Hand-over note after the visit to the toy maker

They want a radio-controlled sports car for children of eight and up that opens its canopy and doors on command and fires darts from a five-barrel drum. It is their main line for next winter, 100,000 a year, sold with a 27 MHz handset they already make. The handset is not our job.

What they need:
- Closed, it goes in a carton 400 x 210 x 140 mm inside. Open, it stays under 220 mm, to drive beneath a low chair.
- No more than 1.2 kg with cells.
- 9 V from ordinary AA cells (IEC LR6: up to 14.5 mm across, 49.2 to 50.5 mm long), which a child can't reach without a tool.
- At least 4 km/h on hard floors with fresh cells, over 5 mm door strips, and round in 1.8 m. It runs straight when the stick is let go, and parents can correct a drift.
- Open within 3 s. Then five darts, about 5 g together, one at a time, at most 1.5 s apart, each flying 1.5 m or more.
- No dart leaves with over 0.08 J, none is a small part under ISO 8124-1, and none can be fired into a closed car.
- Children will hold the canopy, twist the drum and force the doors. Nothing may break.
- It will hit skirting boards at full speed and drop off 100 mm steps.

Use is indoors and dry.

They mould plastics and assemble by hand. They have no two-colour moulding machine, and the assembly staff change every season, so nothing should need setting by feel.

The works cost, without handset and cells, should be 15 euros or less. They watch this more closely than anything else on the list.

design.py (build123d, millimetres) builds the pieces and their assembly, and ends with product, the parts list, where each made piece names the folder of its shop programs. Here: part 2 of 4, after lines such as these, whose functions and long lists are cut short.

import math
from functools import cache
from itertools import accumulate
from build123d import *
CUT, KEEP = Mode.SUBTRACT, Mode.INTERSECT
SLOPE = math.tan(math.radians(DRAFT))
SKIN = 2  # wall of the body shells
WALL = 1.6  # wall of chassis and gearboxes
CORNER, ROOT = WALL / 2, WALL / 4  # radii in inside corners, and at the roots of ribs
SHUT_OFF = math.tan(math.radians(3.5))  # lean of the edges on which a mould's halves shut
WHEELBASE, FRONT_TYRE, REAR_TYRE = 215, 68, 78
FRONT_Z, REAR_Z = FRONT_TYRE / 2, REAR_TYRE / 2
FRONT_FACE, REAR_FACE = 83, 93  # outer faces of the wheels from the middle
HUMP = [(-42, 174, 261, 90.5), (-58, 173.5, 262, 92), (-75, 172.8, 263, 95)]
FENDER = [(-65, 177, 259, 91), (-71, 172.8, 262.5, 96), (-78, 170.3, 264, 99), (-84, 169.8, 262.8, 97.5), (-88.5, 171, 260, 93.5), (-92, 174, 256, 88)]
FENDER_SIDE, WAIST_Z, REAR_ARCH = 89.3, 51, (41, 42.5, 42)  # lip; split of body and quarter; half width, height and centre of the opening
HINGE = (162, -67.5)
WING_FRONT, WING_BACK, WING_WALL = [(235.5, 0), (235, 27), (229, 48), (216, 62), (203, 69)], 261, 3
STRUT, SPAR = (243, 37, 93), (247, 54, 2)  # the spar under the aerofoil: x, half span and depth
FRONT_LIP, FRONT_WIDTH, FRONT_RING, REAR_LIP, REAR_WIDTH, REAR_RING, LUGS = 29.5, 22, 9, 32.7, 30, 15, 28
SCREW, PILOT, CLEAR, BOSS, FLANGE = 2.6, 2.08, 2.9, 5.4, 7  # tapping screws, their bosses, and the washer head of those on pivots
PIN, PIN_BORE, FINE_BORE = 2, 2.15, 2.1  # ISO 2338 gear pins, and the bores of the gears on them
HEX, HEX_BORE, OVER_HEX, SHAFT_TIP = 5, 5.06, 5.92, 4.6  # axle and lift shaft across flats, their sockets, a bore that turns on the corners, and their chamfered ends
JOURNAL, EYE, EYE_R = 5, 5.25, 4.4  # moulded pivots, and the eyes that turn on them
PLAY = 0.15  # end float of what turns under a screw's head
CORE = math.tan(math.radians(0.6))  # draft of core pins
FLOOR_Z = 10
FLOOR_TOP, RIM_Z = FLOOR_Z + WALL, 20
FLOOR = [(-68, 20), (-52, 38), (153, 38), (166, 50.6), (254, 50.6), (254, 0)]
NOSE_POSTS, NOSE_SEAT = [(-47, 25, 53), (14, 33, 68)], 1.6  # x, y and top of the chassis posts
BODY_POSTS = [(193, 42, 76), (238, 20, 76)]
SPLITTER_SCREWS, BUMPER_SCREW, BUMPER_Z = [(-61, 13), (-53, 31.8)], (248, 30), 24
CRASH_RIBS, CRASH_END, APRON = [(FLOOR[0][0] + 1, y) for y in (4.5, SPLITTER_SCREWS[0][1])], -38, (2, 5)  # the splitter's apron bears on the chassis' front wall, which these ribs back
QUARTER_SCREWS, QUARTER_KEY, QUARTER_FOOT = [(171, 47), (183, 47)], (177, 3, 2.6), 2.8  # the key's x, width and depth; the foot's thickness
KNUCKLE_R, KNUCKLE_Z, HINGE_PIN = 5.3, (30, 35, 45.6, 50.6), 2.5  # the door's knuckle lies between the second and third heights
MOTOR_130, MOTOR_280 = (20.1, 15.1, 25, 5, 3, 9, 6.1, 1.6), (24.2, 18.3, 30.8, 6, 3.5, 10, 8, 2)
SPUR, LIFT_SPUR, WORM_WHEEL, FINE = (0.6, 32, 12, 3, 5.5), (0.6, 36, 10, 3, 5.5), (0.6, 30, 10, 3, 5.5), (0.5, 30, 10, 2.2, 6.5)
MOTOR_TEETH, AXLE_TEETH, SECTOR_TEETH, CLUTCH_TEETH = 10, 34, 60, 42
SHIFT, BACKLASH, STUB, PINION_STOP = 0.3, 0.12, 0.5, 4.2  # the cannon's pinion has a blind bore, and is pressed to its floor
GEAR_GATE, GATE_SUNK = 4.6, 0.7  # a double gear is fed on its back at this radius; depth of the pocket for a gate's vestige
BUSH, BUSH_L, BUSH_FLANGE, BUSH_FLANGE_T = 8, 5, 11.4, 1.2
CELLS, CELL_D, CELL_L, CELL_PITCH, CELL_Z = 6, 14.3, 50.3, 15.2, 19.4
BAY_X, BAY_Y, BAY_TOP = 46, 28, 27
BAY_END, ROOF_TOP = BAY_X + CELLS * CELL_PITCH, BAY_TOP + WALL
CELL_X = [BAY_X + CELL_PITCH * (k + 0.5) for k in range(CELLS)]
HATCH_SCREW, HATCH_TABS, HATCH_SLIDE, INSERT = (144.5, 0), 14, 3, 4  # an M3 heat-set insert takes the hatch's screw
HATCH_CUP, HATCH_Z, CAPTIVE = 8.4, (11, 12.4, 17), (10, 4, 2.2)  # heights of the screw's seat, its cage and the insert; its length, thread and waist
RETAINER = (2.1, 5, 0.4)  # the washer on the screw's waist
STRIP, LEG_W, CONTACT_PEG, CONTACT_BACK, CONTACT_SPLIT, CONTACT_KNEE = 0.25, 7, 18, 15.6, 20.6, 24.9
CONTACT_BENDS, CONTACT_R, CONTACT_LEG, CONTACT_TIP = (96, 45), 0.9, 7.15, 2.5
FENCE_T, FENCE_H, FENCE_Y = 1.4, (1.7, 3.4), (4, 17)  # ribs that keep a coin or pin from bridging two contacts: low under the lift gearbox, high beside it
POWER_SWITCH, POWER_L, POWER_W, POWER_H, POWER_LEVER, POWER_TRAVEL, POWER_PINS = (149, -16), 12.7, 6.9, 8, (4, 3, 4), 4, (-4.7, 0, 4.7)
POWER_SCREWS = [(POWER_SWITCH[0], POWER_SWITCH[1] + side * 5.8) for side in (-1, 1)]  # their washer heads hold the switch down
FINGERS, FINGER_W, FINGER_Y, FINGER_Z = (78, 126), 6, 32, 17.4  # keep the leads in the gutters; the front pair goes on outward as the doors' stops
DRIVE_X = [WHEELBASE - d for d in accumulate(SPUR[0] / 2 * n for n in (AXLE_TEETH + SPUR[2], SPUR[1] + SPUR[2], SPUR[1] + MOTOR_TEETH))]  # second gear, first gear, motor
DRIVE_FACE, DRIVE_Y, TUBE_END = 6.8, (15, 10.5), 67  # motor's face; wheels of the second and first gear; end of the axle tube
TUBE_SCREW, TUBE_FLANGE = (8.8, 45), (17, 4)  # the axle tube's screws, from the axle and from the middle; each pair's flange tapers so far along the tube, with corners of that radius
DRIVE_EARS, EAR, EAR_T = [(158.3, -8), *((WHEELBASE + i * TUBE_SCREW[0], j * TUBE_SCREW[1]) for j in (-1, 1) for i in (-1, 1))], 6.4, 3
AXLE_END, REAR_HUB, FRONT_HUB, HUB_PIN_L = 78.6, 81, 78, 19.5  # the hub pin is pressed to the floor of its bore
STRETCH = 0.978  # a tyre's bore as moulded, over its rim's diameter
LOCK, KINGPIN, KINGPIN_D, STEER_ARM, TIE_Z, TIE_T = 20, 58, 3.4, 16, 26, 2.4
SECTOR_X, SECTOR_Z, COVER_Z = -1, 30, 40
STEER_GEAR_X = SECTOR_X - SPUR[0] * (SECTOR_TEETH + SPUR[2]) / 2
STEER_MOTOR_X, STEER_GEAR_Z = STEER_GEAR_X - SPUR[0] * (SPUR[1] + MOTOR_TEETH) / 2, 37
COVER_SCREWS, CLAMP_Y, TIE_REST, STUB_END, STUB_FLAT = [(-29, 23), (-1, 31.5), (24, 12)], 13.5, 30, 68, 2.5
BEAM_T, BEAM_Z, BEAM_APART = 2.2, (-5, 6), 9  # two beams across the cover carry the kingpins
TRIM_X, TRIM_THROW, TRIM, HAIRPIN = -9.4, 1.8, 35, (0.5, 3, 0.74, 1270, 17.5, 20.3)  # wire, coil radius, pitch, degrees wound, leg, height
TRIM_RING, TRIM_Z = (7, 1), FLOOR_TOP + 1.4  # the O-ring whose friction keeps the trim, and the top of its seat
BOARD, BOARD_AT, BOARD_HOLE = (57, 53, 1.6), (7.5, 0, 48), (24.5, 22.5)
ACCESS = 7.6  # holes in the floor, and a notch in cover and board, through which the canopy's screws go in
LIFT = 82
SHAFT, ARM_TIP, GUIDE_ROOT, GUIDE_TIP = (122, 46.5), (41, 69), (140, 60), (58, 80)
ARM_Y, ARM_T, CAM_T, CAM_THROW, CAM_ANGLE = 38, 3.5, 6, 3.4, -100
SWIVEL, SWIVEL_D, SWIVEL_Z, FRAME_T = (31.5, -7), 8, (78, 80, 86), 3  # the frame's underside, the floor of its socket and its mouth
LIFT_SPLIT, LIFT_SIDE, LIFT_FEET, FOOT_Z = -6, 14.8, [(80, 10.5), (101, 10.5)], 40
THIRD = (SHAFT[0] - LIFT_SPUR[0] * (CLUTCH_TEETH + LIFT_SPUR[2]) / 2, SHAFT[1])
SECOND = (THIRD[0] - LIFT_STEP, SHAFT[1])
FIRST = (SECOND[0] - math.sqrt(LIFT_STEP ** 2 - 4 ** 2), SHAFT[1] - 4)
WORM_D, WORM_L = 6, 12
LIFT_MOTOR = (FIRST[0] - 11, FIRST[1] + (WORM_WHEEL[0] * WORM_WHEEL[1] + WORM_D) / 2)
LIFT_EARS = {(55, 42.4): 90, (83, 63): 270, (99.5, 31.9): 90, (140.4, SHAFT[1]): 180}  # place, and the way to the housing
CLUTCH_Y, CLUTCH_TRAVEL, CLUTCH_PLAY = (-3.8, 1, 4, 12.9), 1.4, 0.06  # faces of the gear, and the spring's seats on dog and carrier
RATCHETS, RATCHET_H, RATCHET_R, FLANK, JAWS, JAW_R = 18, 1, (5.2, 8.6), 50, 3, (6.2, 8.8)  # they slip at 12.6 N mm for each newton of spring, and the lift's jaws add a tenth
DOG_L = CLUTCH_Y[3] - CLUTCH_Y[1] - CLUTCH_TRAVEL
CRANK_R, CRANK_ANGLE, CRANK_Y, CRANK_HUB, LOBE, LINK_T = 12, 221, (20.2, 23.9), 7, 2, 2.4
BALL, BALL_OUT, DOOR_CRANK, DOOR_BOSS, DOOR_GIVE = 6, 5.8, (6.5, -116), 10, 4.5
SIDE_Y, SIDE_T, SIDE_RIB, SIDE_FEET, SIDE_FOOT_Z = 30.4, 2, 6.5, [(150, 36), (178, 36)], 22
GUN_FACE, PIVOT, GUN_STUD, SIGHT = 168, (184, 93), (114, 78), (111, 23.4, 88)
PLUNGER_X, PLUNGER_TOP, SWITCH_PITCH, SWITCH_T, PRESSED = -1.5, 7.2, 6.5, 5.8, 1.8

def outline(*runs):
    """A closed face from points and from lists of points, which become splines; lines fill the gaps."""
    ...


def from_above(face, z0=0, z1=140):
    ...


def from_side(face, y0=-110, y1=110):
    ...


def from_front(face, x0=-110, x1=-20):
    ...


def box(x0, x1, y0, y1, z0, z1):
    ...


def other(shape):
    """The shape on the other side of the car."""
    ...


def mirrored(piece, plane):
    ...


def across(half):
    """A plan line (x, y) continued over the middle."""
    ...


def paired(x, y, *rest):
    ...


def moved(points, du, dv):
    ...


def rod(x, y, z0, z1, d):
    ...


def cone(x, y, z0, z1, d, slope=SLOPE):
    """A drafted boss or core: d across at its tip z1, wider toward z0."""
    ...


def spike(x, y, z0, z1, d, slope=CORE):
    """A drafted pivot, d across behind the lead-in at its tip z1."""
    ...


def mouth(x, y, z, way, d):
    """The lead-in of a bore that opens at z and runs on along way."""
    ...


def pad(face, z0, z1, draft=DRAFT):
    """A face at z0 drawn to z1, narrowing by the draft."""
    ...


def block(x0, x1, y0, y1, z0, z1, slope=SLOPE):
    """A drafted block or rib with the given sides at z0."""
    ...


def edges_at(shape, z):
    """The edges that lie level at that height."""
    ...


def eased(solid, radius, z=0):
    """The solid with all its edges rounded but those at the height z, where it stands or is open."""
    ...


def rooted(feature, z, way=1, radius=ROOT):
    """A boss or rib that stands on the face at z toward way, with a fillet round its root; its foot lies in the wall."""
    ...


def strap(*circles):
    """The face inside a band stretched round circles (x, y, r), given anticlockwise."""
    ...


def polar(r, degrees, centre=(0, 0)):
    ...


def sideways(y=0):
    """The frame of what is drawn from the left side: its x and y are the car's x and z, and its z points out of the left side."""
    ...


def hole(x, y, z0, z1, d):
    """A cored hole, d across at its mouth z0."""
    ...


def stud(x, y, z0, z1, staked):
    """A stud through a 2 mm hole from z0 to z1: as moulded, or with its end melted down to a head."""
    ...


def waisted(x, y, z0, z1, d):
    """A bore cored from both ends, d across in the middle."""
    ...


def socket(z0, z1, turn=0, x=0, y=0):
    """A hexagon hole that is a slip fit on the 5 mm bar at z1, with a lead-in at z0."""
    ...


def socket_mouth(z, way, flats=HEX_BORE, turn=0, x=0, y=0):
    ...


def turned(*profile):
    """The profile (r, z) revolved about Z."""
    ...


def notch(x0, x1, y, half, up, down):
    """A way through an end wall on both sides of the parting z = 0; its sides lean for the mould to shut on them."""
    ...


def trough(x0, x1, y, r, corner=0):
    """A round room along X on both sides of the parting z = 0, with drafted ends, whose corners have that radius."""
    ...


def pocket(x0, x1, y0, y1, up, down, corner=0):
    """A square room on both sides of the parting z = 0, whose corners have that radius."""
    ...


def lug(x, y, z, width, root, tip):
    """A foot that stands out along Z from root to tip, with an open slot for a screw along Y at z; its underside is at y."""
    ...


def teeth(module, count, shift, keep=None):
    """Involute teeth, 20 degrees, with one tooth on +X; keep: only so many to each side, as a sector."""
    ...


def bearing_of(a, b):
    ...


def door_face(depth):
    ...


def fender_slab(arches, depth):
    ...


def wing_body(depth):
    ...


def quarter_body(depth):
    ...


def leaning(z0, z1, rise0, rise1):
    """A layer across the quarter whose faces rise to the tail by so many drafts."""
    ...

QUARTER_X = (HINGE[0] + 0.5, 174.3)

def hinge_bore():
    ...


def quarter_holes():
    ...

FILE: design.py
@cache
def make_quarter():
    (last, y), (front, back), (key, key_w, key_h), top = QUARTER_SCREWS[-1], QUARTER_X, QUARTER_KEY, RIM_Z + QUARTER_FOOT
    rim_y, seat = -FLOOR[3][1], RIM_Z + 0.03
    brace = lambda x, t: Wire.make_polygon([(x, -52.5 - t, top - 1), (x, -52.5 + t, top - 1), (x, -64.5 + t, KNUCKLE_Z[0] + 3), (x, -64.5 - t, KNUCKLE_Z[0] + 3)])
    with BuildPart() as quarter:
        add(quarter_body(0))
        add(quarter_body(SKIN), mode=CUT)
        add(box(front, back, -100, -55, 0, 60) & leaning(RIM_Z + 1, WAIST_Z - 0.25, -1, 1), mode=KEEP)
        add(Solid.extrude(Pos(150, 0, 0) * Plane.YZ.location * outline((-72, KNUCKLE_Z[1]), (-58, KNUCKLE_Z[1]), (-58, KNUCKLE_Z[2]), (-72, KNUCKLE_Z[2])), (HINGE[0] + KNUCKLE_R + 0.4 - 150, 0, 0)), mode=CUT)
        lug = pad(strap((*HINGE, KNUCKLE_R), (back - 1, HINGE[1] - KNUCKLE_R + 0.8, 1), (back - 1, HINGE[1] + KNUCKLE_R - 0.8, 1)), 0, 60, 0)
        add([lug & leaning(KNUCKLE_Z[0], KNUCKLE_Z[1] + 0.06, -1, 1), lug & leaning(KNUCKLE_Z[2] - 0.06, KNUCKLE_Z[3], -1, 1)])
        add(hinge_bore(), mode=CUT)
        foot = (quarter_body(0.3) & box(front, back, -100, -54, 0, 60)) + from_above(outline((front, -55), (back, -55), (back, -60), (last + 4, -53), (last + 4, 3.7 - y), (front, 4 - y)))
        add(foot & leaning(RIM_Z - 1, top, -1, -1) & box(front, last + 5, -100, 0, seat, 60))  # foot, brace, lip and key
        add(Solid.make_loft([brace(front, 1.5), brace(back, 1.3)], ruled=True))
        add([block(FLOOR[3][0] + 1, last + 3, rim_y, rim_y - 1.8, seat, seat - 3), block(key - key_w / 2, key + key_w / 2, rim_y - 1, rim_y + WALL + 0.4, seat, seat - key_h)])
        add(quarter_holes(), mode=CUT)
    return quarter.part


def make_right_quarter():
    return mirrored(make_quarter(), Plane.XZ)


def wing_seat():
    """The rear wings, on which the aerofoil's ends come down."""
    half = (fender_slab(FENDER, -0.15) & box(190, 280, -90, -66, 60, 125)) + (fender_slab(HUMP, -0.15) & box(190, 280, -72.5, -45, 60, 125))
    return [half, other(half)]


def make_wing():
    x, y, z = STRUT

    def plan(height, taper):
        front, back = moved(across(WING_FRONT), taper * 1.4, 0), WING_BACK - taper
        return Pos(0, 0, height) * outline(front, (front[0][0] - 6, 80), (back + 3, 80), (back, 40), (back, -40), (back + 3, -80), (front[0][0] - 6, -80)).outer_wire()

    with BuildPart() as wing:
        add(wing_body(0) & Solid.make_loft([plan(85, -0.8), plan(128, 0.3)], ruled=True))
        add(wing_body(WING_WALL), mode=CUT)
        add((block(SPAR[0] - 1.3, SPAR[0] + 1.3, -SPAR[1], SPAR[1], 125, 95) & wing_body(WING_WALL / 2)) - wing_body(WING_WALL + SPAR[2]))
        add(wing_seat(), mode=CUT)
        for side in (-1, 1):
            fin = Solid.make_loft([Wire.make_polygon([(x - a, side * y - t, h), (x + b, side * y - t, h), (x + b, side * y + t, h), (x - a, side * y + t, h)])
                                   for h, a, b, t in ((z + 3.2, 4, 6, 0.9), (z + 13, 5.5, 8, 1.1), (z + 26, 9.5, 17, 1.4))], ruled=True)
            add(((cone(x, side * y, 125, z - 1, BOSS) + fin) & wing_body(WING_WALL / 2)) - hole(x, side * y, z - 1, z + 17, PILOT))
        add(block(WING_BACK - 5, WING_BACK - 1, -1, 1, 116, 111.5) & wing_body(WING_WALL / 2))  # the tab under its middle
    return wing.part


def make_bumper():
    x, y = BUMPER_SCREW
    edge = [(268, 0), (267.5, 50), (266, 88)]
    with BuildPart() as bumper:
        add(pad(outline(across(edge), (258, 88), (257, 52), (x - 5, 44), (x - 5, -44), (257, -52), (258, -88)), BUMPER_Z, BUMPER_Z + 4.2))
        add(block(230, edge[0][0] - 2.4, -y - 6, y + 6, BUMPER_Z + 5, BUMPER_Z + 2), mode=CUT)
        add([rod(x, side * y, 0, 40, CLEAR) for side in (-1, 1)], mode=CUT)
    return bumper.part


# ---------------------------------------------------------------- chassis and battery bay
def contact_places():
    """(x, side, cells) of each contact: the bridges join neighbours, and the two terminals end the chain."""
    bridges = [((CELL_X[k] + CELL_X[k + 1]) / 2, 1 if k % 2 == 0 else -1, 2) for k in range(CELLS - 1)]
    return bridges + [(CELL_X[0], -1, 1), (CELL_X[-1], -1, 1)]


def body_posts():
    return [post for x, y, z in NOSE_POSTS + BODY_POSTS for post in paired(x, y, z)]


def screw_posts():
    """(x, y, top) of the chassis posts that take a screw from above."""
    pairs = [*((*p, RIM_Z) for p in SPLITTER_SCREWS + QUARTER_SCREWS), (*BUMPER_SCREW, BUMPER_Z), *((*p, COVER_Z) for p in COVER_SCREWS), *((*p, SIDE_FOOT_Z) for p in SIDE_FEET)]
    return [post for pair in pairs for post in paired(*pair)] + [(x, y, REAR_Z - EAR_T) for x, y in DRIVE_EARS]


def hatch_pocket(wall):
    """The room in which the hatch's cup slides; with wall, the dome over it."""
    (x, y), r = HATCH_SCREW, HATCH_CUP / 2 + 0.3 + wall
    return pad(strap((x, y, r), (x + HATCH_SLIDE, y, r)), FLOOR_Z, HATCH_Z[2] + wall)


def fences():
    """Between neighbouring contacts on each side of the bay's roof, and down its middle."""
    half, (low, high), (middle, step) = FENCE_T / 2, (ROOF_TOP + h for h in FENCE_H), FENCE_Y
    gaps = [(BAY_X + CELL_PITCH * k, 1 if k % 2 == 0 else -1) for k in range(1, CELLS)]
    ribs = [block(x - half, x + half, side * start, side * end, ROOF_TOP - 0.5, top) for x, side in gaps for start, end, top in ((CONTACT_BACK - 1, step + 1, low), (step, BAY_Y + 1.2, high))]
    ribs = [short + tall for short, tall in zip(ribs[::2], ribs[1::2])] + [block(BAY_X, BAY_END, middle - half, middle + half, ROOF_TOP - 0.5, low)]
    return [rooted(rib, ROOF_TOP) & box(BAY_X - 1, BAY_END + 1, -BAY_Y - 1.2, BAY_Y + 1.2, 0, high) for rib in ribs]


def finger_window(x, side):
    """The room under a finger. Its three free sides lean for the shut-off, and the fourth is the wall's."""
    ring = lambda z, more, y: Wire.make_polygon([(x + way * (FINGER_W / 2 + more), side * v, z) for way, v in ((-1, FINGER_Y - more), (1, FINGER_Y - more), (1, y), (-1, y))])
    high, wall = FINGER_Z - FLOOR_Z, FLOOR[1][1] - WALL + 0.1
    return Solid.make_loft([ring(FLOOR_Z, 0.2 + high * SHUT_OFF, wall), ring(FINGER_Z, 0.2, wall - high * CORE)], ruled=True)


def under_stop():
    """All below the left door's stop, between leaning sides."""
    half, foot = FINGER_W / 2, FINGER_W / 2 + (FINGER_Z - FLOOR_Z) * SHUT_OFF
    return from_side(outline(*moved([(-foot, FLOOR_Z), (foot, FLOOR_Z), (half, FINGER_Z), (-half, FINGER_Z)], FINGERS[0], 0)), -110, 0.5 - FLOOR[1][1])


def chassis_cores():
    """What is cored out of the chassis from below."""
    cores = [eased(block(BAY_X, BAY_END, -BAY_Y, BAY_Y, FLOOR_Z, BAY_TOP, CORE), CORNER, FLOOR_Z), hatch_pocket(0), rod(*HATCH_SCREW, FLOOR_Z, HATCH_Z[2] + 6, INSERT)]
    cores += [finger_window(x, side) for x in FINGERS for side in (-1, 1)]
    cores += [cone(x, y, FLOOR_Z, z - 2, 5.4, CORE) for x, y, z in body_posts()]
    cores += [cone(x, y, FLOOR_Z, z - 9.5, 2.8) for x, y, z in screw_posts() if z > 23]
    return cores + [cone(x, 0, FLOOR_Z, 18, 2.2) for x in (SECTOR_X, STEER_GEAR_X)]


def make_chassis(staked=True):
    plan, lean = outline(*[(x, -y) for x, y in FLOOR[:-1]], *FLOOR[-2::-1]).outer_wire(), (RIM_Z - FLOOR_Z) * SLOPE
    level = lambda z, by: Pos(0, 0, z) * plan.offset_2d(-by, kind=Kind.INTERSECTION)
    (sx, sy), side_y, room_x, room_y = POWER_SWITCH, FLOOR[1][1], POWER_L / 2 + 0.15, POWER_W / 2 + 0.15
    key, key_w, key_h = QUARTER_KEY
    door_stop = box(FINGERS[0] - FINGER_W / 2, FINGERS[0] + FINGER_W / 2, 1 - side_y, -75, FINGER_Z, RIM_Z) & door_face(SKIN + 0.15)
    door_stop += from_front(outline((1 - side_y, FLOOR_Z), (-side_y, FLOOR_Z), (-side_y - 0.5, FINGER_Z), (1 - side_y, FINGER_Z)), 0, BAY_END) & under_stop()
    tub = Solid.make_loft([level(FLOOR_TOP, WALL + lean), level(RIM_Z, WALL)], ruled=True)
    within = from_above(Face(level(0, WALL - 0.4)))
    on_floor = lambda features, radius=CORNER: [part for feature in features for part in (feature, rooted(feature, FLOOR_TOP, 1, radius) & within)]
    with BuildPart() as chassis:
        add(Solid.make_loft([Pos(0, 0, FLOOR_Z) * plan, level(RIM_Z, lean)], ruled=True))
        add(tub.fillet(CORNER, edges_at(tub, FLOOR_TOP)), mode=CUT)
        add([pad(strap((0, side * KINGPIN, 4), (-side * 8, side * 40, 3), (side * 8, side * 40, 3)), FLOOR_Z, FLOOR_TOP + 0.8, 0) for side in (-1, 1)])  # lower wishbones
        add([cone(0, side * KINGPIN, FLOOR_Z, 15, 7.2) for side in (-1, 1)])
        add(rooted(block(BAY_X - WALL - 0.1, BAY_END + WALL + 0.1, -BAY_Y - WALL - 0.1, BAY_Y + WALL + 0.1, FLOOR_Z, ROOF_TOP, CORE), FLOOR_TOP, 1, CORNER))
        add(on_floor(cone(x, y, FLOOR_Z, z, 8.4, CORE) for x, y, z in body_posts()))
        add(on_floor(cone(x, y, FLOOR_Z, z, BOSS + 0.4 * (z > 23)) for x, y, z in screw_posts()))
        add([rooted(cone(x, y, ROOF_TOP - 0.5, FOOT_Z, BOSS), ROOF_TOP, 1, CORNER) for x, y in LIFT_FEET])
        add([rooted(hatch_pocket(WALL), FLOOR_TOP), cone(*HATCH_SCREW, HATCH_Z[2], HATCH_Z[2] + 6 + WALL, 2 * INSERT)])
        add(on_floor((block(x, CRASH_END, side * y - 0.7, side * y + 0.7, FLOOR_TOP - 0.5, RIM_Z - 0.2, CORE) for x, y in CRASH_RIBS for side in (-1, 1)), ROOT))
        add(fences())
        add(on_floor([cone(SECTOR_X, 0, FLOOR_Z, HAIRPIN[5] - 0.3, 6.8), cone(STEER_GEAR_X, 0, FLOOR_Z, STEER_GEAR_Z - sum(SPUR[3:]) - 0.1, 4.2)]) + [cone(SECTOR_X, 0, FLOOR_Z, SECTOR_Z - 0.1, 5)])
        add(on_floor(block(-STEER_ARM - 3, -STEER_ARM + 4, side * TIE_REST, side * (TIE_REST + 1.8), FLOOR_Z, TIE_Z - 0.2, CORE) for side in (-1, 1)))  # steering stops
        add([block(-STEER_ARM - 0.5, -STEER_ARM + 1.5, side * (TIE_REST + 1), side * (side_y - 0.8), FLOOR_Z, TIE_Z - 0.6, CORE) for side in (-1, 1)])
        add([box(x - FINGER_W / 2, x + FINGER_W / 2, side * FINGER_Y, side * (side_y - 0.8), FINGER_Z, RIM_Z) for x in FINGERS for side in (-1, 1)])
        add([door_stop, other(door_stop)])
        add([rod(*polar(6.5, 180 + side * (TRIM + math.degrees(math.asin(2 / 6.5))), (TRIM_X, 0)), FLOOR_Z, TRIM_Z + 1.6, 2) for side in (-1, 1)])  # stops of the trim
        add(rod(TRIM_X, 0, FLOOR_Z, TRIM_Z, 11.4))
        add([block(sx - 8, sx + 8, sy - 5.1, sy + 5.1, FLOOR_Z, FLOOR_TOP + 3)] + [cone(x, y, FLOOR_Z, FLOOR_TOP + POWER_H - 0.04, BOSS) for x, y in POWER_SCREWS])
        add([stud(x, side * CONTACT_PEG, ROOF_TOP, ROOF_TOP + STRIP, staked) for x, side, _ in contact_places()])
        add(chassis_cores(), mode=CUT)
        add([rooted(block(x - 0.7, x + 0.7, -BAY_Y + 8, BAY_Y - 8, BAY_TOP + 0.5, CELL_Z + 3), BAY_TOP, -1) for x in (BAY_X + CELL_PITCH * k for k in range(1, CELLS))])  # ribs between the cells
        add([box(x - LEG_W / 2 - 0.3, x + LEG_W / 2 + 0.3, side * 24, side * (BAY_Y - 0.3), BAY_TOP - CORNER, ROOF_TOP) for x in CELL_X for side in (-1, 1)], mode=CUT)
        add([rod(x, y, z - 3, z, CLEAR) for x, y, z in body_posts()], mode=CUT)
        add([hole(x, y, z, max(z - 8.5, FLOOR_Z + 1), PILOT) for x, y, z in screw_posts()] + [hole(x, y, FOOT_Z, ROOF_TOP, PILOT) for x, y in LIFT_FEET], mode=CUT)
        add([tool for side in (-1, 1) for tool in (cone(0, side * KINGPIN, 15, FLOOR_Z, KINGPIN_D + 0.2, CORE), mouth(0, side * KINGPIN, 15, -1, KINGPIN_D + 0.1))], mode=CUT)
        add([box(key - key_w / 2 - 0.05, key + key_w / 2 + 0.05, side * (FLOOR[3][1] - 3), side * (FLOOR[3][1] + 1), RIM_Z - key_h - 0.2, RIM_Z) for side in (-1, 1)], mode=CUT)
        add([cone(x, 0, SECTOR_Z, COVER_Z - 17, PIN, CORE / 8) for x in (SECTOR_X, STEER_GEAR_X)], mode=CUT)
        add([rod(TRIM_X, 0, FLOOR_Z, FLOOR_TOP, TRIM_RING[0] + 0.15), rod(TRIM_X, 0, FLOOR_TOP, TRIM_Z, TRIM_RING[0] + 1.6 * TRIM_RING[1])] + [rod(x, y, FLOOR_Z, FLOOR_TOP, ACCESS) for x, y in paired(*SWIVEL)], mode=CUT)
        add([block(sx - room_x, sx + room_x, sy - room_y, sy + room_y, FLOOR_TOP + POWER_H, FLOOR_TOP, CORE), box(sx - 4.5, sx + 4.5, sy - 2, sy + 2, FLOOR_Z, FLOOR_TOP)], mode=CUT)
        add([hole(x, y, FLOOR_TOP + POWER_H, FLOOR_TOP + 1, PILOT) for x, y in POWER_SCREWS], mode=CUT)
        add([box(BAY_X - 9.2, BAY_X - 2.2, side * HATCH_TABS - 4.2, side * HATCH_TABS + 4.2, FLOOR_Z, FLOOR_TOP + CORNER) for side in (-1, 1)], mode=CUT)
    return chassis.part


def make_hatch():
    """The screw's thread backs out into the cage, where a retaining washer on its waist keeps it."""
    front, low, (seat, cage, top) = BAY_X - 6, FLOOR_Z - WALL, HATCH_Z
    with BuildPart() as hatch:
        with BuildSketch(Plane.XY.offset(low)):
            with Locations(((front + BAY_END + 2) / 2, 0)):
                RectangleRounded(BAY_END + 2 - front, 2 * BAY_Y + 4, 3)
            with Locations((HATCH_SCREW[0] - 2.5, 0)):
                RectangleRounded(16, 12, 4)
        extrude(amount=WALL)
        add(cone(*HATCH_SCREW, FLOOR_Z, top, HATCH_CUP))
        for side in (-1, 1):  # hooks, and the ribs that hold the cells up
            y = side * HATCH_TABS
            add(block(front - 3.1, front - 1.3, y - 4, y + 4, low, FLOOR_TOP + 1.5, CORE) + box(front - 1.5, front + 0.5, y - 4, y + 4, low, FLOOR_Z))
            add(box(front - 3.1 - HATCH_SLIDE + 0.3, front - 2.5, y - 3.9, y + 3.9, FLOOR_TOP + 0.05, FLOOR_TOP + 1.5))
            add(box(BAY_X + 1, BAY_END - HATCH_SLIDE - 1, y - 0.6, y + 0.6, FLOOR_Z, CELL_Z - CELL_D / 2))
        add([cone(*HATCH_SCREW, low, seat, 6), rod(*HATCH_SCREW, seat, cage, 3.2), cone(*HATCH_SCREW, top, cage, RETAINER[1] + 0.2)], mode=CUT)
    return hatch.part


def contact(cells):
    """A sprung battery contact: its flange lies on z = 0, and its legs hang down at +Y."""
    down, back = CONTACT_BENDS
    middle = CONTACT_R + STRIP / 2
    with BuildPart() as part:
        with BuildSketch(Plane.YZ):
            with BuildLine():
                flange = Line((CONTACT_BACK, STRIP / 2), (CONTACT_KNEE, STRIP / 2))
                knee = JernArc(flange @ 1, flange % 1, middle, -down)
                leg = Line(knee @ 1, knee @ 1 + (knee % 1) * CONTACT_LEG)
                crest = JernArc(leg @ 1, leg % 1, middle, back)
                Line(crest @ 1, crest @ 1 + (crest % 1) * CONTACT_TIP)
            trace(line_width=STRIP)
        extrude(amount=((cells - 1) * CELL_PITCH + LEG_W) / 2, both=True)
        if cells == 2:
            add(box(LEG_W / 2 - CELL_PITCH / 2, CELL_PITCH / 2 - LEG_W / 2, CONTACT_SPLIT, 30, -20, 1), mode=CUT)
        add(rod(0, CONTACT_PEG, -1, 1, 2), mode=CUT)
    return part.part


def make_bridge():
    return contact(2)


def make_terminal():
    return contact(1)


# ---------------------------------------------------------------- wheels, drawn about Z with the outer face at z = 0
def tyre_keys(lip, width):
    """Short ribs round the rim, over which the tyre is stretched."""
    mid = -width / 2
    key = Solid.revolve(Plane.XZ.location * outline((lip - 0.5, mid - 1.5), (lip + 0.7, mid - 0.8), (lip + 0.7, mid + 0.8), (lip - 0.5, mid + 1.5)), 14, Axis.Z)
    return [Rot(0, 0, 72 * k + 29) * key for k in range(5)]


def rim(lip, width, hub, ring):
    """A five-spoke rim: its lip's radius, its width, and how deep the hub and the bolted ring lie."""
    inner, mid, lean = lip - WALL, -width / 2, width / 2 * CORE
    with BuildPart() as part:
        add(turned((inner, 0), (lip - lean, 0), (lip, mid), (lip - lean, -width), (inner, -width),
                   (inner - 0.3, -ring - 2.4), (inner - 4, -ring - 2.8), (8, -hub - 3.2), (0, -hub - 3.2), (0, -hub), (5, -hub), (5.3, -hub + 0.8), (6.3, -hub + 0.8), (8, -hub - 0.4),
                   (inner - 4, -ring), (inner - 0.3, -ring)))
        fillet(part.edges().filter_by(GeomType.CIRCLE).filter_by(lambda edge: abs(edge.radius - inner + 0.3) < 0.01), CORNER)
        add(tyre_keys(lip, width))
        edge = inner - 4.2
        window = outline([polar(edge, -19), polar(edge, 0), polar(edge, 19)], [polar(edge, 19), polar(edge - 2.5, 24.5), polar(15, 22), polar(10, 12), polar(9, 0),
                                                                                 polar(10, -12), polar(15, -22), polar(edge - 2.5, -24.5), polar(edge, -19)])
        add([Rot(0, 0, 36 + 72 * k) * pad(window, 0, -width, 0) for k in range(5)], mode=CUT)
        groove = Solid.extrude(Pos(0, 0.7, 0) * Plane.XZ.location * outline((10.5, 0), (10.5, -hub - 1.8), (edge - 1, -ring - 0.7), (edge - 1, 0)), (0, -1.4, 0))
        add([Rot(0, 0, 72 * k) * groove for k in range(5)], mode=CUT)
        add([rod(*polar(8, 72 * k), -hub - 1.5, -hub + 0.6, 2.4) for k in range(5)] + [rod(*polar(inner - 2.1, 18 * k + 9), -ring - 1, -ring + 0.7, 1.5) for k in range(20)])  # nuts and rivets
    return part.part


def make_front_rim():
    hub = FRONT_FACE - FRONT_HUB
    with BuildPart() as wheel:
        add(rim(FRONT_LIP, FRONT_WIDTH, hub, FRONT_RING))
        add(rooted(cone(0, 0, -hub - 3, STUB_END + 0.2 - FRONT_FACE, 6.4), -hub - 3.2, -1, CORNER))
        add(cone(0, 0, -hub, STUB_END + 0.2 - FRONT_FACE, 3.2, CORE), mode=CUT)
    return wheel.part


def make_rear_rim():
    hub, inner = REAR_FACE - REAR_HUB, TUBE_END + BUSH_FLANGE_T + 0.4 - REAR_FACE
    with BuildPart() as wheel:
        add(rim(REAR_LIP, REAR_WIDTH, hub, REAR_RING))
        add(rooted(cone(0, 0, -hub - 3, inner, 9), -hub - 3.2, -1, CORNER))
        add([socket(inner, AXLE_END - REAR_FACE), rod(0, 0, AXLE_END - REAR_FACE, 0, 3.2)], mode=CUT)
    return wheel.part


def tyre_seat(lip, width):
    """The tyre's bore as moulded: it is stretched over the rim."""
    edge, bore = lip - width / 2 * CORE, lip * STRETCH
    return [(edge, -width), (bore, 1.5 - width), (bore, -1.5), (edge, 0)]


def make_front_tyre():
    r, w = FRONT_TYRE / 2, FRONT_WIDTH
    shoulder = [(FRONT_LIP + 1.4, 0), (r - 1.9, -0.7), (r - 0.9, -2.4), (r - 0.4, -5)]
    with BuildPart() as tyre:
        add(turned(*tyre_seat(FRONT_LIP, w), shoulder, (r, -w / 2), [(x, -w - z) for x, z in shoulder[::-1]]))
        add(tyre_keys(FRONT_LIP * STRETCH, w), mode=CUT)
    return tyre.part


def make_rear_tyre():
    r, w = REAR_TYRE / 2, REAR_WIDTH
    shoulder = [(REAR_LIP + 2.4, 0), (r - 2.2, -1.3), (r - 0.9, -3.6), (r - 0.3, -7)]
    with BuildPart() as tyre:
        add(turned(*tyre_seat(REAR_LIP, w), shoulder, (r, -w / 2), [(x, -w - z) for x, z in shoulder[::-1]]))
        add(tyre_keys(REAR_LIP * STRETCH, w), mode=CUT)
        ring = lambda z, floor, a, b: Wire.make_polygon([(floor, a, z), (r + 1, a - 0.4, z), (r + 1, b + 0.4, z), (floor, b, z)])
        groove = Solid.make_loft([ring(-w / 2, r - 1.2, -0.3, 0.3), ring(-6, r - 1.6, -0.5, 1.3), ring(0.2, r - 3.8, -0.7, 3.2)], ruled=True)
        add([Rot(0, 0, 360 * k / LUGS) * groove for k in range(LUGS)] + [Rot(0, 0, 360 * (k + 0.5) / LUGS) * Pos(0, 0, -w) * Rot(180, 0, 0) * groove for k in range(LUGS)], mode=CUT)
    return tyre.part


def make_brake_disc():
    with BuildPart() as disc:
        Cylinder(22, 1.5, align=(Align.CENTER, Align.CENTER, Align.MIN))
        Cylinder(6, 2.8, align=(Align.CENTER, Align.CENTER, Align.MIN))
        add(rod(0, 0, 0, 3, 6.1) & box(-4, 4, -4, STUB_FLAT + 0.04, 0, 3), mode=CUT)
        for radius, start in ((19.3, 0), (16.8, 7), (14.3, 14)):
            with PolarLocations(radius, 12, start):
                Hole(0.7)
    return disc.part


HUB_PIN = [(0, -HUB_PIN_L), (1.2, -HUB_PIN_L), (1.5, 0.5 - HUB_PIN_L), (1.5, 0), (3.75, 0), (3.75, 0.6), (3.3, 1.1), (0, 1.3)]


def make_hub_pin():
    with BuildPart() as pin:
        add(turned(*HUB_PIN))
    return pin.part


# ---------------------------------------------------------------- gears, drawn about Z
def compound(module, wheel, pinion, wheel_w, pinion_w, shift=-SHIFT, stub=STUB, bore=PIN_BORE):
    with BuildPart() as gear:
        add(pad(teeth(module, wheel, shift), 0, wheel_w, 0))
        add(pad(teeth(module, pinion, SHIFT), wheel_w, wheel_w + pinion_w, 0))
        if stub:
            add(rod(0, 0, -stub, 0, 4.2))
            add(rod(0, 0, wheel_w - 1, wheel_w, module * wheel - 5) - rod(0, 0, 0, wheel_w, module * pinion + 2.4), mode=CUT)
        add([cone(GEAR_GATE, 0, 0, GATE_SUNK, 2.6), waisted(0, 0, -stub, wheel_w + pinion_w, bore)], mode=CUT)
    return gear.part


def make_spur_gear():
    return compound(*SPUR)


def make_lift_gear():
    return compound(*LIFT_SPUR)


def make_worm_wheel():
    return compound(*WORM_WHEEL, shift=0)

def make_fine_gear():
    return compound(*FINE, stub=0, bore=FINE_BORE)


def pinion(module, deep=5):
    with BuildPart() as gear:
        add(pad(teeth(module, MOTOR_TEETH, SHIFT), 0, 5, 0))
        add(turned((0, 0), (1.3, 0), (0.98, 0.4), (0.98, deep), (0, deep)), mode=CUT)  # pressed on the motor's knurled 2 mm shaft
    return gear.part


def make_pinion():
    return pinion(SPUR[0])


def make_fine_pinion():
    return pinion(FINE[0], PINION_STOP)


def make_axle_gear():
    with BuildPart() as gear:
        add(pad(teeth(SPUR[0], AXLE_TEETH, -SHIFT), 0, 4.6, 0))
        add(pad(Face(Wire.make_circle(7.7)), 4.6, 2, 1) - cone(0, 0, 2, 4.6, 9), mode=CUT)
        add(socket(4.6, 0), mode=CUT)
    return gear.part


def make_bush():
    with BuildPart() as bush:
        add([rod(0, 0, -BUSH_FLANGE_T, 0, BUSH_FLANGE), cone(0, 0, 0, BUSH_L, BUSH - 0.1, CORE)])
        add([socket(-BUSH_FLANGE_T, BUSH_L), socket_mouth(BUSH_L, -1)], mode=CUT)
    return bush.part


def hex_shaft(half):
    with BuildPart() as shaft:
        with BuildSketch():
            RegularPolygon(HEX / 2, 6, major_radius=False)
        extrude(amount=half, both=True)
        add(turned((0, -half), (SHAFT_TIP / 2, -half), (3, 3 - SHAFT_TIP / 2 - half), (3, half - 3 + SHAFT_TIP / 2), (SHAFT_TIP / 2, half), (0, half)), mode=KEEP)
        add([Rot(flip, 0, 0) * turned((0, half), (1.5, half), (1.5, half - 9), (1.25, half - 9), (1.25, half - 11), (0, half - 11.75)) for flip in (0, 180)], mode=CUT)  # M3
    return shaft.part


def make_axle():
    return hex_shaft(AXLE_END)


def make_lift_shaft():
    return hex_shaft(ARM_Y + ARM_T)


# ---------------------------------------------------------------- rear gearbox, split level with the axle
def along_y(x, y0, y1, r, wall, corner=0):
    return Rot(0, 0, 90) * trough(y0 - wall, y1 + wall, -x, r + wall, corner and corner + wall)


@cache
def drive_rooms(wall):
    """The rooms of motor, gears, pins and axle; with wall, the gearbox round them."""
    second, first, motor = DRIVE_X
    d, flats, length, _, tabs, shaft, boss, _ = MOTOR_280
    back, high = DRIVE_FACE - length, flats / 2 + 0.02 + wall
    rooms = [pocket(motor - d / 2 - 0.05 - wall, motor + d / 2 + 0.05 + wall, back - 0.2 - wall, DRIVE_FACE + 0.2 + wall, high, high, CORNER + wall),
             pocket(motor - 10 - wall, motor + 10 + wall, back - tabs - 1 - wall, back + 4, 4.2 + wall, 4.2 + wall, CORNER + wall),
             along_y(motor, DRIVE_FACE, DRIVE_FACE + shaft + 0.8, boss / 2 + 0.1, wall), along_y(motor, DRIVE_FACE + 2, DRIVE_FACE + shaft + 0.9, 4.6, wall, CORNER),
             along_y(WHEELBASE, DRIVE_Y[0] + 3.4, DRIVE_Y[0] + 8.7, 11.3, wall, CORNER)]
    for x, y in zip((second, first), DRIVE_Y):
        rooms += [along_y(x, y - STUB - 0.45, y + sum(SPUR[3:]) + 0.25, 10.7, wall, CORNER), along_y(x, y - 3.1, y + 11.1, PIN / 2, wall)]
    reach = TUBE_END + (0 if wall else 1)
    rooms.append(along_y(WHEELBASE, wall - reach, reach - wall, BUSH / 2 + 0.1, wall))
    return rooms if wall else rooms + [trough(motor - 16, motor, back - tabs / 2 - 0.6, 1.6)]


def drive_half(side):
    (x, y), (out, along), (taper, r) = DRIVE_EARS[0], TUBE_SCREW, TUBE_FLANGE
    flange = strap((out, 0, r), (0, taper, r), (-out, 0, r), (0, -taper, r))
    with BuildPart() as half:
        add([room & box(100, 260, -90, 90, 0, side * 30) for room in drive_rooms(WALL)])
        add(pad(strap((x, y, EAR / 2 + 0.4), (x + 3, y, EAR / 2 + 0.2)), 0, side * EAR_T, 0))
        add([pad(Pos(*at) * flange, 0, side * EAR_T, 0) for at in paired(WHEELBASE, along)])
        add(drive_rooms(0), mode=CUT)
        add(spigots(DRIVE_EARS, side), mode=CUT if side > 0 else Mode.ADD)
        add([cone(x, y, -4, 4, CLEAR, CORE) for x, y in DRIVE_EARS], mode=CUT)
    return half.part


def make_drive_base():
    return drive_half(-1)


def make_drive_lid():
    return drive_half(1)


# ---------------------------------------------------------------- steering
def make_knuckle():
    """Drawn from the side about its kingpin; z points to the wheel."""
    post = lambda x, z0, z1, d: Solid.make_cylinder(d / 2, z1 - z0, Plane((x, z0, 0), z_dir=(0, 1, 0)))
    arm_top, end = TIE_Z - 0.1, STUB_END - KINGPIN
    with BuildPart() as knuckle:
        add(post(0, FLOOR_Z + 0.6, COVER_Z + 3.6, KINGPIN_D))
        chamfer(knuckle.edges().filter_by(GeomType.CIRCLE), 0.6)
        add(post(0, 15.05, COVER_Z - 0.15, 6))  # the shank bends most just under the stub
        add(pad(outline((0, arm_top), (-STEER_ARM - 2.4, arm_top), (-STEER_ARM - 2.4, arm_top - 2.2), (0, arm_top - 5.5)), -2, 2, 0))
        add([post(-STEER_ARM, arm_top - 2.2, arm_top, 4.8), post(-STEER_ARM, arm_top, TIE_Z + TIE_T + 1, 3)])
        add([cone(0, FRONT_Z, 0, end - 2.9, 7), cone(0, FRONT_Z, 0, -2.4, 7), cone(0, FRONT_Z, 0, end, 5.98, CORE)])
        add([rod(0, FRONT_Z, FRONT_HUB + PLAY - HUB_PIN_L - KINGPIN, end, 2.95), mouth(0, FRONT_Z, end, -1, 2.8), box(-4, 4, FRONT_Z + STUB_FLAT, FRONT_Z + 4, end - 2.9, end)], mode=CUT)  # the flat keeps the brake disc still
    return knuckle.part


def make_right_knuckle():
    return mirrored(make_knuckle(), Plane.XY)


def make_tie_bar():
    stop = TIE_REST - STEER_ARM * math.sin(math.radians(LOCK))
    with BuildPart() as bar:
        with BuildSketch():
            Rectangle(4.6, 2 * KINGPIN)
            with Locations((0, -KINGPIN), (0, 0), (0, KINGPIN)):
                Circle(3.5)
            with Locations((0, -KINGPIN), (0, KINGPIN)):
                Circle(1.6, mode=Mode.SUBTRACT)
        extrude(amount=TIE_T)
        add([box(-2, 2, side * (stop - 2), side * (stop + 0.1), -2.5, 0) for side in (-1, 1)])
        add(cone(0, 0, 0, HAIRPIN[5] - 1 - TIE_Z, 2.8, CORE))  # between the spring's legs
        add(pad(strap((-0.3, 0, 1.55), (0.3, 0, 1.55)), TIE_T, 0.6, 0), mode=CUT)
    return bar.part


def make_sector():
    with BuildPart() as sector:
        add(Rot(0, 0, 180) * pad(teeth(SPUR[0], SECTOR_TEETH, -SHIFT, 5), 0, 3, 0))
        add([cone(0, 0, 0, COVER_Z - SECTOR_Z - PLAY, 5), rod(0, 0, 0, 1.5, 8)])
        add(cone(0, 0, 0, HAIRPIN[5] + 2.95 - SECTOR_Z, 7.6) - cone(0, 0, HAIRPIN[5] + 2.95 - SECTOR_Z, 0, 5.4))  # keeps the centring spring down
        add(cone(-STEER_ARM - SECTOR_X, 0, 0, TIE_Z + 0.8 - SECTOR_Z, 2.92, CORE))
        add(waisted(0, 0, 0, COVER_Z - SECTOR_Z - 0.15, PIN_BORE), mode=CUT)
    return sector.part


def make_trim_dial():
    foot = FLOOR_Z - TRIM_Z
    with BuildPart() as dial:
        add([rod(0, 0, foot, 0, TRIM_RING[0]), rod(0, 0, 0, 1.4, 9.6), box(-7.5, 0, -1, 1, 0, 1.4), box(-3.3, 3.3, -0.8, 0.8, foot - 2, foot)])
        add(cone(-TRIM_THROW, 0, 1.4, TIE_Z - TRIM_Z - 0.2, 3.55, CORE))
        add(cone(-1.2, 0, TIE_Z - TRIM_Z - 0.2, SECTOR_Z - TRIM_Z - 0.3, 2, CORE))  # meets the sector if the dial is pushed in
        add(cone(1.2, 0, 1.4, foot + 1.4, 2.2), mode=CUT)
    return dial.part


def hairpin_coil():
    _, r, pitch, wound, _, _ = HAIRPIN
    return Rot(0, 0, 90 + (wound % 360 - 180) / 2) * Edge.make_helix(pitch, pitch * wound / 360, r, lefthand=True)


def make_hairpin():
    wire, leg, coil = HAIRPIN[0], HAIRPIN[4], hairpin_coil()
    with BuildPart() as spring:
        with BuildSketch(Plane(coil @ 0, z_dir=coil % 0)):
            Circle(wire / 2)
        sweep(path=coil, is_frenet=True)
        for face, end, way in zip(spring.faces().filter_by(GeomType.PLANE).sort_by(Axis.Z), (0, 1), (-1, 1)):
            extrude(face, leg, dir=Vector((coil % end).X, (coil % end).Y, 0).normalized() * way)
    return spring.part


def cover_cores():
    return [cone(STEER_MOTOR_X, side * CLAMP_Y, 0, WALL + MOTOR_130[2] - 9.5, 2.8) for side in (-1, 1)] + [rod(x, 0, -3, 3.1, PIN) + mouth(x, 0, z, 1, PIN) for x, z in ((SECTOR_X, 0), (STEER_GEAR_X, STEER_GEAR_Z + STUB + 0.1 - COVER_Z))]


def access_notch():
    (x, y), r = SWIVEL, ACCESS / 2
    return strap((x, -y, r), (x, y, r), (x + 10, y, r), (x + 10, -y, r))


def board_holes():
    return [(BOARD_AT[0] + i * BOARD_HOLE[0], j * BOARD_HOLE[1]) for i in (-1, 1) for j in (-1, 1)]


def kingpin_mouths():
    return [mouth(0, side * KINGPIN, 0, 1, KINGPIN_D + 0.1) for side in (-1, 1)]


def beam(way, root, height, reach):
    """The front or rear beam on one face of the cover; it passes the middle screws, and its ends turn in toward the kingpins."""
    x, knee = COVER_SCREWS[1][0] + way * BEAM_APART / 2, FLOOR[1][1]
    tip = x + (way * 2.6 - x) * (reach - knee) / (KINGPIN - knee - 2)
    line = [(tip, -reach), (x, -knee), (x, knee), (tip, reach)]
    foot = outline(*moved(line, BEAM_T / 2, 0), *moved(line, -BEAM_T / 2, 0)[::-1]).outer_wire()
    return Solid.make_loft([Pos(0, 0, root) * foot, Pos(0, 0, height) * foot.offset_2d(-CORE * abs(height - root), kind=Kind.INTERSECTION)], ruled=True)


def make_steering_cover():
    d, flats, length, _, _, _, boss, _ = MOTOR_130
    x, top = STEER_MOTOR_X, BOARD_AT[2] - COVER_Z
    half = [(x - 12.5, 11), (x - 3, 19), (x + 2, 27), (-20, 27), (-20, 48), (-8, 48), (-4, KINGPIN), (4, KINGPIN), (8, 38), (8, 27), (36, 27)]
    can = lambda grow: Face(Wire.make_circle(d / 2 + grow)) & outline((-20, -flats / 2 - grow), (20, -flats / 2 - grow), (20, flats / 2 + grow), (-20, flats / 2 + grow))
    plan = outline(*[(u, -v) for u, v in half], *half[::-1])
    on_plate = lambda features, z=WALL, way=1, radius=CORNER: [part for feature in features for part in (feature, rooted(feature, z, way, radius) & from_above(plan, -10))]
    with BuildPart() as cover:
        add(pad(plan, 0, WALL, 0))
        add([rod(0, side * KINGPIN, 0, 3, 8) for side in (-1, 1)])
        add(on_plate(beam(way, 0, BEAM_Z[1], KINGPIN - 2.5) for way in (-1, 1)))
        add(on_plate((beam(way, 0.5, BEAM_Z[0], KINGPIN - 8) for way in (-1, 1)), 0, -1, ROOT))
        add(on_plate([Pos(x, 0) * pad(can(WALL + 0.1).face(), 0, WALL + 6)]))
        add(on_plate([cone(x, side * CLAMP_Y, 0, WALL + length, BOSS + 0.4) for side in (-1, 1)] + [cone(u, v, 0, top, BOSS) for u, v in board_holes()]))
        add([cone(u, 0, 0, 4.5, 4.6) for u in (SECTOR_X, STEER_GEAR_X)] + [cone(STEER_GEAR_X, 0, 0, STEER_GEAR_Z + STUB + 0.1 - COVER_Z, 4.4)])
        add([cone(-STEER_ARM + 0.5, side * 44, 0, TIE_Z + TIE_T + 0.2 - COVER_Z, 3) for side in (-1, 1)])  # keep the tie bar down
        add(Pos(x, 0) * eased(pad(can(0.13).face(), WALL + 6, WALL), CORNER, WALL + 6), mode=CUT)
        add([rod(x, 0, 0, WALL, boss + 0.1)] + [rod(0, side * KINGPIN, 0, 3, KINGPIN_D + 0.2) for side in (-1, 1)] + kingpin_mouths(), mode=CUT)
        add(cover_cores() + [rod(u, v, 0, WALL, CLEAR) for p in COVER_SCREWS for u, v in paired(*p)] + [pad(access_notch(), 0, WALL, 0)], mode=CUT)
        add([hole(x, side * CLAMP_Y, WALL + length, WALL + length - 8.5, PILOT) for side in (-1, 1)] + [hole(u, v, top, 0.9, PILOT) for u, v in board_holes()], mode=CUT)
    return cover.part


CLAMP = (2 * CLAMP_Y + 9, 10, 0.8)


def make_motor_clamp():
    with BuildPart() as clamp:
        with BuildSketch():
            RectangleRounded(*CLAMP[:2], 2)
            Circle(MOTOR_130[6] / 2 + 0.15, mode=Mode.SUBTRACT)
            with GridLocations(2 * CLAMP_Y, 0, 2, 1):
                Circle(CLEAR / 2, mode=Mode.SUBTRACT)
        extrude(amount=CLAMP[2])
    return clamp.part


def socket_angle(x):
    """The sockets at the board's ends lie across it."""
    return 90 if abs(x) > BOARD[0] / 3 else 0


def make_board():
    with BuildPart() as board:
        with BuildSketch():
            Rectangle(*BOARD[:2])
            with GridLocations(2 * BOARD_HOLE[0], 2 * BOARD_HOLE[1], 2, 2):
                Circle(CLEAR / 2, mode=Mode.SUBTRACT)
            add(Pos(-BOARD_AT[0], 0) * access_notch(), mode=Mode.SUBTRACT)
        extrude(amount=BOARD[2])
    return board.part


# ---------------------------------------------------------------- lift gearbox and linkage, drawn from the left side
def spigots(places, side):
    """They stand on the right half or base, and their seats are cut in the left half or lid."""
    return [rod(x, y, 0, 1.1 + 0.1 * side, 4.4 + 0.1 * side) for x, y in places]


def ears(places, side):
    """Where a housing's halves are screwed together: the left one is thin, and the right one takes the thread."""
    return [pad(strap((*at, EAR / 2), (*polar(3, way, at), EAR / 2 - 0.6)), 0, EAR_T if side > 0 else -7) for at, way in places.items()]


@cache
def lift_rooms(wall):
    """The rooms of motor, worm, gears and clutch on both sides of the split; with wall, the gearbox round them."""
    left, right, cup = LIFT_SIDE + LIFT_SPLIT + wall, 9.5 + wall, LIFT_SIDE - LIFT_SPLIT + wall
    d, flats, length, _, tabs, _, boss, _ = MOTOR_130
    x, z = LIFT_MOTOR
    dish = lambda at, r, floor: eased(cone(*at, 0, floor, 2 * (r + wall - abs(floor) * SLOPE)), CORNER + wall)
    drum = lambda at, r, down: dish(at, r, left) + dish(at, r, -down)
    rooms = [drum(FIRST, 10.3, right), drum(SECOND, 12, right), drum(THIRD, 12, right), drum(SHAFT, 14, cup),
             pocket(x - length - 0.2 - wall, x + 0.2 + wall, z - flats / 2 - 0.1 - wall, z + flats / 2 + 0.1 + wall, d / 2 + 0.02 + wall, d / 2 + 0.02 + wall, CORNER + wall),
             pocket(x - length - tabs - 1.5 - wall, x - length + 4, z - 3.3 - wall, z + 3.3 + wall, 8 + wall, 8 + wall, CORNER + wall),
             trough(x - wall, x + 3, z, boss / 2 + 0.06 + wall), trough(x + 1.8 - wall, x + WORM_L + 3 + wall, z, 4.2 + wall)]
    return rooms if wall else rooms + [notch(x - length - tabs - 5, x - length, z, 1.25, 7.5, 7.5)]  # the way of the leads


def switch_place(angle):
    """A limit switch, seen from the side, whose plunger points at the shaft from that angle."""
    return Pos(*SHAFT) * Rot(0, 0, angle + 90) * Pos(-PLUNGER_X, -(CRANK_HUB + LOBE - PRESSED + PLUNGER_TOP))


SWITCH_ANGLES = {1: CRANK_ANGLE - 180, -1: CRANK_ANGLE - 180 - LIFT}  # shut on the left, open on the right
SWITCH_Y = sum(CRANK_Y) / 2 - SWITCH_T / 2
LIFT_GEARS = [(FIRST, -1.5, 1), (SECOND, 6.8, -1), (THIRD, 1.5, -1)]  # place, the wheel's back from the split, and the way of the pinion
LIFT_PINS = (-9.2, 8.8)


def bush_bore(side):
    inside = side * LIFT_SIDE + LIFT_SPLIT
    return cone(*SHAFT, inside, inside + side * BUSH_L, BUSH + 0.1, CORE) + mouth(*SHAFT, inside, side, BUSH + 0.2)


def lift_half(side, staked):
    z = lambda y: side * y + LIFT_SPLIT  # a distance from the car's middle on this side
    floor = z(LIFT_SIDE) if side > 0 else -9.5
    stop = math.degrees(math.asin((EYE_R + 1.49) / CRANK_R))
    seat = switch_place(SWITCH_ANGLES[side])
    with BuildPart() as half:
        add(lift_rooms(WALL))
        add(ears(LIFT_EARS, side))
        add([cone(*SHAFT, z(LIFT_SIDE), z(LIFT_SIDE + BUSH_L), BUSH + 3.2), seat * block(-5, 5, -1.8, 2.6, 0, z(SWITCH_Y))])
        add([seat * stud(k * SWITCH_PITCH / 2, 0, z(SWITCH_Y), z(SWITCH_Y + SWITCH_T), staked) for k in (-1, 1)])
        add([pad(strap((*polar(CRANK_R, a, SHAFT), 1.53), (*polar(CRANK_R, a + more, SHAFT), 1.53)), z(LIFT_SIDE), z(CRANK_Y[1] - 0.3), 0.6)
             for a, more in ((CRANK_ANGLE + stop, 14), (CRANK_ANGLE - LIFT - stop, -14))])  # end stops
        if side < 0:
            add([lug(x, FOOT_Z, z(y), 7, floor - 1, z(y + 3.5)) for x, y in LIFT_FEET])
        add(box(0, 160, 0, 90, 0, side * 40), mode=KEEP)
        add(lift_rooms(0), mode=CUT)
        for (x, y), back, way in LIFT_GEARS:
            ends = back - way * STUB, back + way * sum(LIFT_SPUR[3:])
            face = side * max(side * e for e in ends) + side * 0.1
            add(cone(x, y, floor, face, 4.2))
            add([rod(x, y, -side * 9, LIFT_PINS[side > 0] + side * 0.05, PIN), mouth(x, y, face, side, PIN)], mode=CUT)
        if side < 0:  # ribs that keep the clutch gear in its place
            add([Pos(*SHAFT) * Rot(0, 0, a) * block(10.8, 14.6, -0.7, 0.7, z(LIFT_SIDE) - 0.5, z(CLUTCH_Y[1] + 0.1), CORE) for a in (-110, 0, 110)])
        add(bush_bore(side), mode=CUT)
        add(spigots(LIFT_EARS, side), mode=CUT if side > 0 else Mode.ADD)
        add([rod(x, y, 0, 4, CLEAR) if side > 0 else hole(x, y, 1, -6, PILOT) for x, y in LIFT_EARS], mode=CUT)
    return half.part


def make_lift_left(staked=True):
    return lift_half(1, staked)


def make_lift_right(staked=True):
    return lift_half(-1, staked)


WORM_LEAD, WORM_HUB = math.pi * WORM_WHEEL[0], 3


def make_worm():
    m, r = WORM_WHEEL[0], WORM_D / 2
    gap = lambda radius: WORM_LEAD / 4 + BACKLASH / 3 + (radius - r) * math.tan(math.radians(20))
    low, high, start = r - 1.25 * m, r + m + 0.1, LIFT_MOTOR[0] + 2 - FIRST[0]
    path = Edge.make_helix(WORM_LEAD, WORM_LEAD, r)
    turn = Solid.sweep(Plane.XZ.location * outline((low, -gap(low)), (high, -gap(high)), (high, gap(high)), (low, gap(low))), path, is_frenet=True)
    with BuildPart() as worm:
        add(turned((0, WORM_HUB), (low - 0.05, WORM_HUB), (r + m, WORM_HUB + 1.2), (r + m, WORM_L - 1.2), (low - 0.05, WORM_L), (0, WORM_L)))
        for k in range(-4, 3):
            add(Pos(0, 0, k * WORM_LEAD - start) * turn, mode=CUT)
        add(rod(0, 0, 0, WORM_HUB, 2 * low - 0.1))
        add(turned((0, 0), (1.3, 0), (0.98, 0.4), (0.98, 7.2), (0, 7.2)), mode=CUT)  # pressed on the motor's knurled 2 mm shaft
    return worm.part


def ratchets(grow):
    """The radial ridges of the slipping clutch, on z = 0, with their flanks at FLANK on the mean radius; grown, their seats."""
    mean, high = sum(RATCHET_R) / 2, RATCHET_H + 2 * grow
    run = 1 / math.tan(math.radians(FLANK)) / mean
    foot = math.pi / RATCHETS / 2 + RATCHET_H * run / 2 + grow / mean
    section = lambda r: Wire.make_polygon([(r, side * r * (foot - z * run), z) for side, z in ((-1, 0), (1, 0), (1, high), (-1, high))])
    ridge = Solid.make_loft([section(RATCHET_R[0] - 3 * grow), section(RATCHET_R[1] + 12 * grow)], ruled=True)
    return [Rot(0, 0, 360 * k / RATCHETS) * ridge for k in range(RATCHETS)]


def jaws(z0, z1, turn):
    """Dog and carrier slide in each other on these, far enough out for friction not to hold them."""
    ring = Face(Wire.make_circle(JAW_R[1]), [Wire.make_circle(JAW_R[0])])
    jaw = pad((ring & outline((0, 0), *(polar(15, side * (90 / JAWS - 0.5)) for side in (-1, 1)))).face(), z0, z1, 0.6)
    return [Rot(0, 0, turn + 360 * k / JAWS) * jaw for k in range(JAWS)]


def make_clutch_gear():
    width, back = CLUTCH_Y[1] - CLUTCH_Y[0], -LIFT_SIDE + BUSH_FLANGE_T - CLUTCH_Y[1]
    with BuildPart() as gear:
        add(pad(teeth(LIFT_SPUR[0], CLUTCH_TEETH, -SHIFT), -width, 0, 0))
        add(cone(0, 0, -width, -2, 20) - cone(0, 0, -2, -width, 9), mode=CUT)
        add([cone(0, 0, -2, back, 7.9, CORE), *ratchets(0)])
        add(waisted(0, 0, back, 0, OVER_HEX), mode=CUT)
    return gear.part


def make_clutch_dog():
    seat = CLUTCH_Y[2] - CLUTCH_Y[1]
    with BuildPart() as dog:
        add([rod(0, 0, 0, seat, 18), cone(0, 0, seat, DOG_L, 7.9), *jaws(seat, DOG_L - 1, 0)])
        add([*ratchets(CLUTCH_PLAY), cone(0, 0, 0, DOG_L, OVER_HEX, CORE)], mode=CUT)
    return dog.part


def make_clutch_carrier():
    """The lift shaft's right bush, with the jaws through which the dog drives the shaft."""
    face = CLUTCH_Y[3] - LIFT_SIDE
    with BuildPart() as carrier:
        add([rod(0, 0, face, -0.3, 19), rod(0, 0, -0.3, 0, BUSH_FLANGE), cone(0, 0, 0, BUSH_L, BUSH - 0.1, CORE)])
        add(jaws(face, CLUTCH_Y[2] + CLUTCH_TRAVEL + 0.3 - LIFT_SIDE, 180 / JAWS))
        add(socket(face, BUSH_L), mode=CUT)
    return carrier.part


def make_crank():
    """Its pin points along +X, and the lobe that works a limit switch along -X."""
    t = CRANK_Y[1] - CRANK_Y[0]
    lobe = outline((0, 0), [polar(CRANK_HUB + LOBE * rise, 180 + turn) for turn, rise in ((-38, -0.02), (-19, 0.66), (0, 1), (19, 0.66), (38, -0.02))])
    with BuildPart() as crank:
        add([rod(0, 0, 0, t, 2 * CRANK_HUB), pad(strap((0, 0, EYE_R), (CRANK_R, 0, EYE_R)), 0, t, 0), pad(lobe, 0, t, 0)])
        add(spike(CRANK_R, 0, t, t + LINK_T + 0.3, JOURNAL - 0.05))
        add([socket(0, t), hole(CRANK_R, 0, t + LINK_T + 0.3, 0, PILOT)], mode=CUT)
    return crank.part


CRANK_PIN = polar(CRANK_R, CRANK_ANGLE, SHAFT)
ARM_BALL = polar(*DOOR_CRANK, SHAFT)


def make_gun_link():
    length = math.dist(CRANK_PIN, GUN_STUD)
    with BuildPart() as link:
        with BuildSketch():
            with Locations((length / 2, 0)):
                Rectangle(length, 5)
            with Locations((0, 0), (length, 0)):
                Circle(EYE_R - 0.2)
                Circle(EYE / 2, mode=Mode.SUBTRACT)
        extrude(amount=LINK_T)
    return link.part


def make_arm():
    with BuildPart() as arm:
        add(pad(strap((*SHAFT, 6), (*ARM_TIP, EYE_R + 0.3)), ARM_Y, ARM_Y + ARM_T))
        add(pad(strap((*SHAFT, 6.5), (*ARM_BALL, 3.6)), ARM_Y, ARM_Y + ARM_T))
        near, far = (polar(d, bearing_of(SHAFT, ARM_TIP), SHAFT) for d in (11, math.dist(SHAFT, ARM_TIP) - 8))
        add(pad(strap((*near, 4), (*far, 3)), ARM_Y, ARM_Y + ARM_T - 1.8, 0), mode=CUT)
        add([spike(*SHAFT, ARM_Y, CRANK_Y[1] + 0.1, 8.3), cone(*ARM_BALL, ARM_Y, ARM_Y - 3, 5)])
        add(socket(CRANK_Y[1] + 0.1, ARM_Y + ARM_T, CRANK_ANGLE, *SHAFT), mode=CUT)
        add([cone(*ARM_TIP, ARM_Y + ARM_T, ARM_Y, EYE - 0.05, CORE), hole(*ARM_BALL, ARM_Y + ARM_T, ARM_Y - 3, PILOT)], mode=CUT)
    return arm.part


def make_right_arm():
    return mirrored(make_arm(), Plane.XY)


def make_guide_link():
    """Drawn along +X from the cam at its tip; flat on both sides of z = 0, so that it serves left and right."""
    length, turn = math.dist(GUIDE_TIP, GUIDE_ROOT), CAM_ANGLE - bearing_of(GUIDE_TIP, GUIDE_ROOT)
    with BuildPart() as link:
        for way in (-1, 1):
            add([pad(strap((0, 0, 3), (length, 0, 3)), 0, way * 1.5, 0), pad(strap((0, 0, EYE_R), (*polar(EYE_R + CAM_THROW - 2.5, turn), 2.5)), 0, way * CAM_T / 2),
                 Solid.make_cone(EYE_R, EYE_R - 0.05, CAM_T / 2, Plane((length, 0, 0), z_dir=(0, 0, way)))])
        add([waisted(x, 0, -CAM_T / 2, CAM_T / 2, EYE - 0.05) for x in (0, length)], mode=CUT)
    return link.part


def journal(at, root, shoulder, length):
    """A moulded pivot that stands out along Z."""
    return cone(*at, root, shoulder - 0.1, JOURNAL + 2.4) + spike(*at, shoulder - 0.1, shoulder + length + PLAY, JOURNAL - 0.05)


def frame_pilots():
    return [sideways() * hole(*at, ARM_Y + length + 0.15, 33, PILOT) for at, length in ((ARM_TIP, ARM_T), (GUIDE_TIP, CAM_T))]


FRAME_Y = 34.4


def swivel_socket():
    low, floor, top = SWIVEL_Z
    return cone(*SWIVEL, top, floor, SWIVEL_D + 0.1, CORE) + mouth(*SWIVEL, top, -1, SWIVEL_D + 0.2) + cone(*SWIVEL, floor, low, JOURNAL + 0.1, CORE)
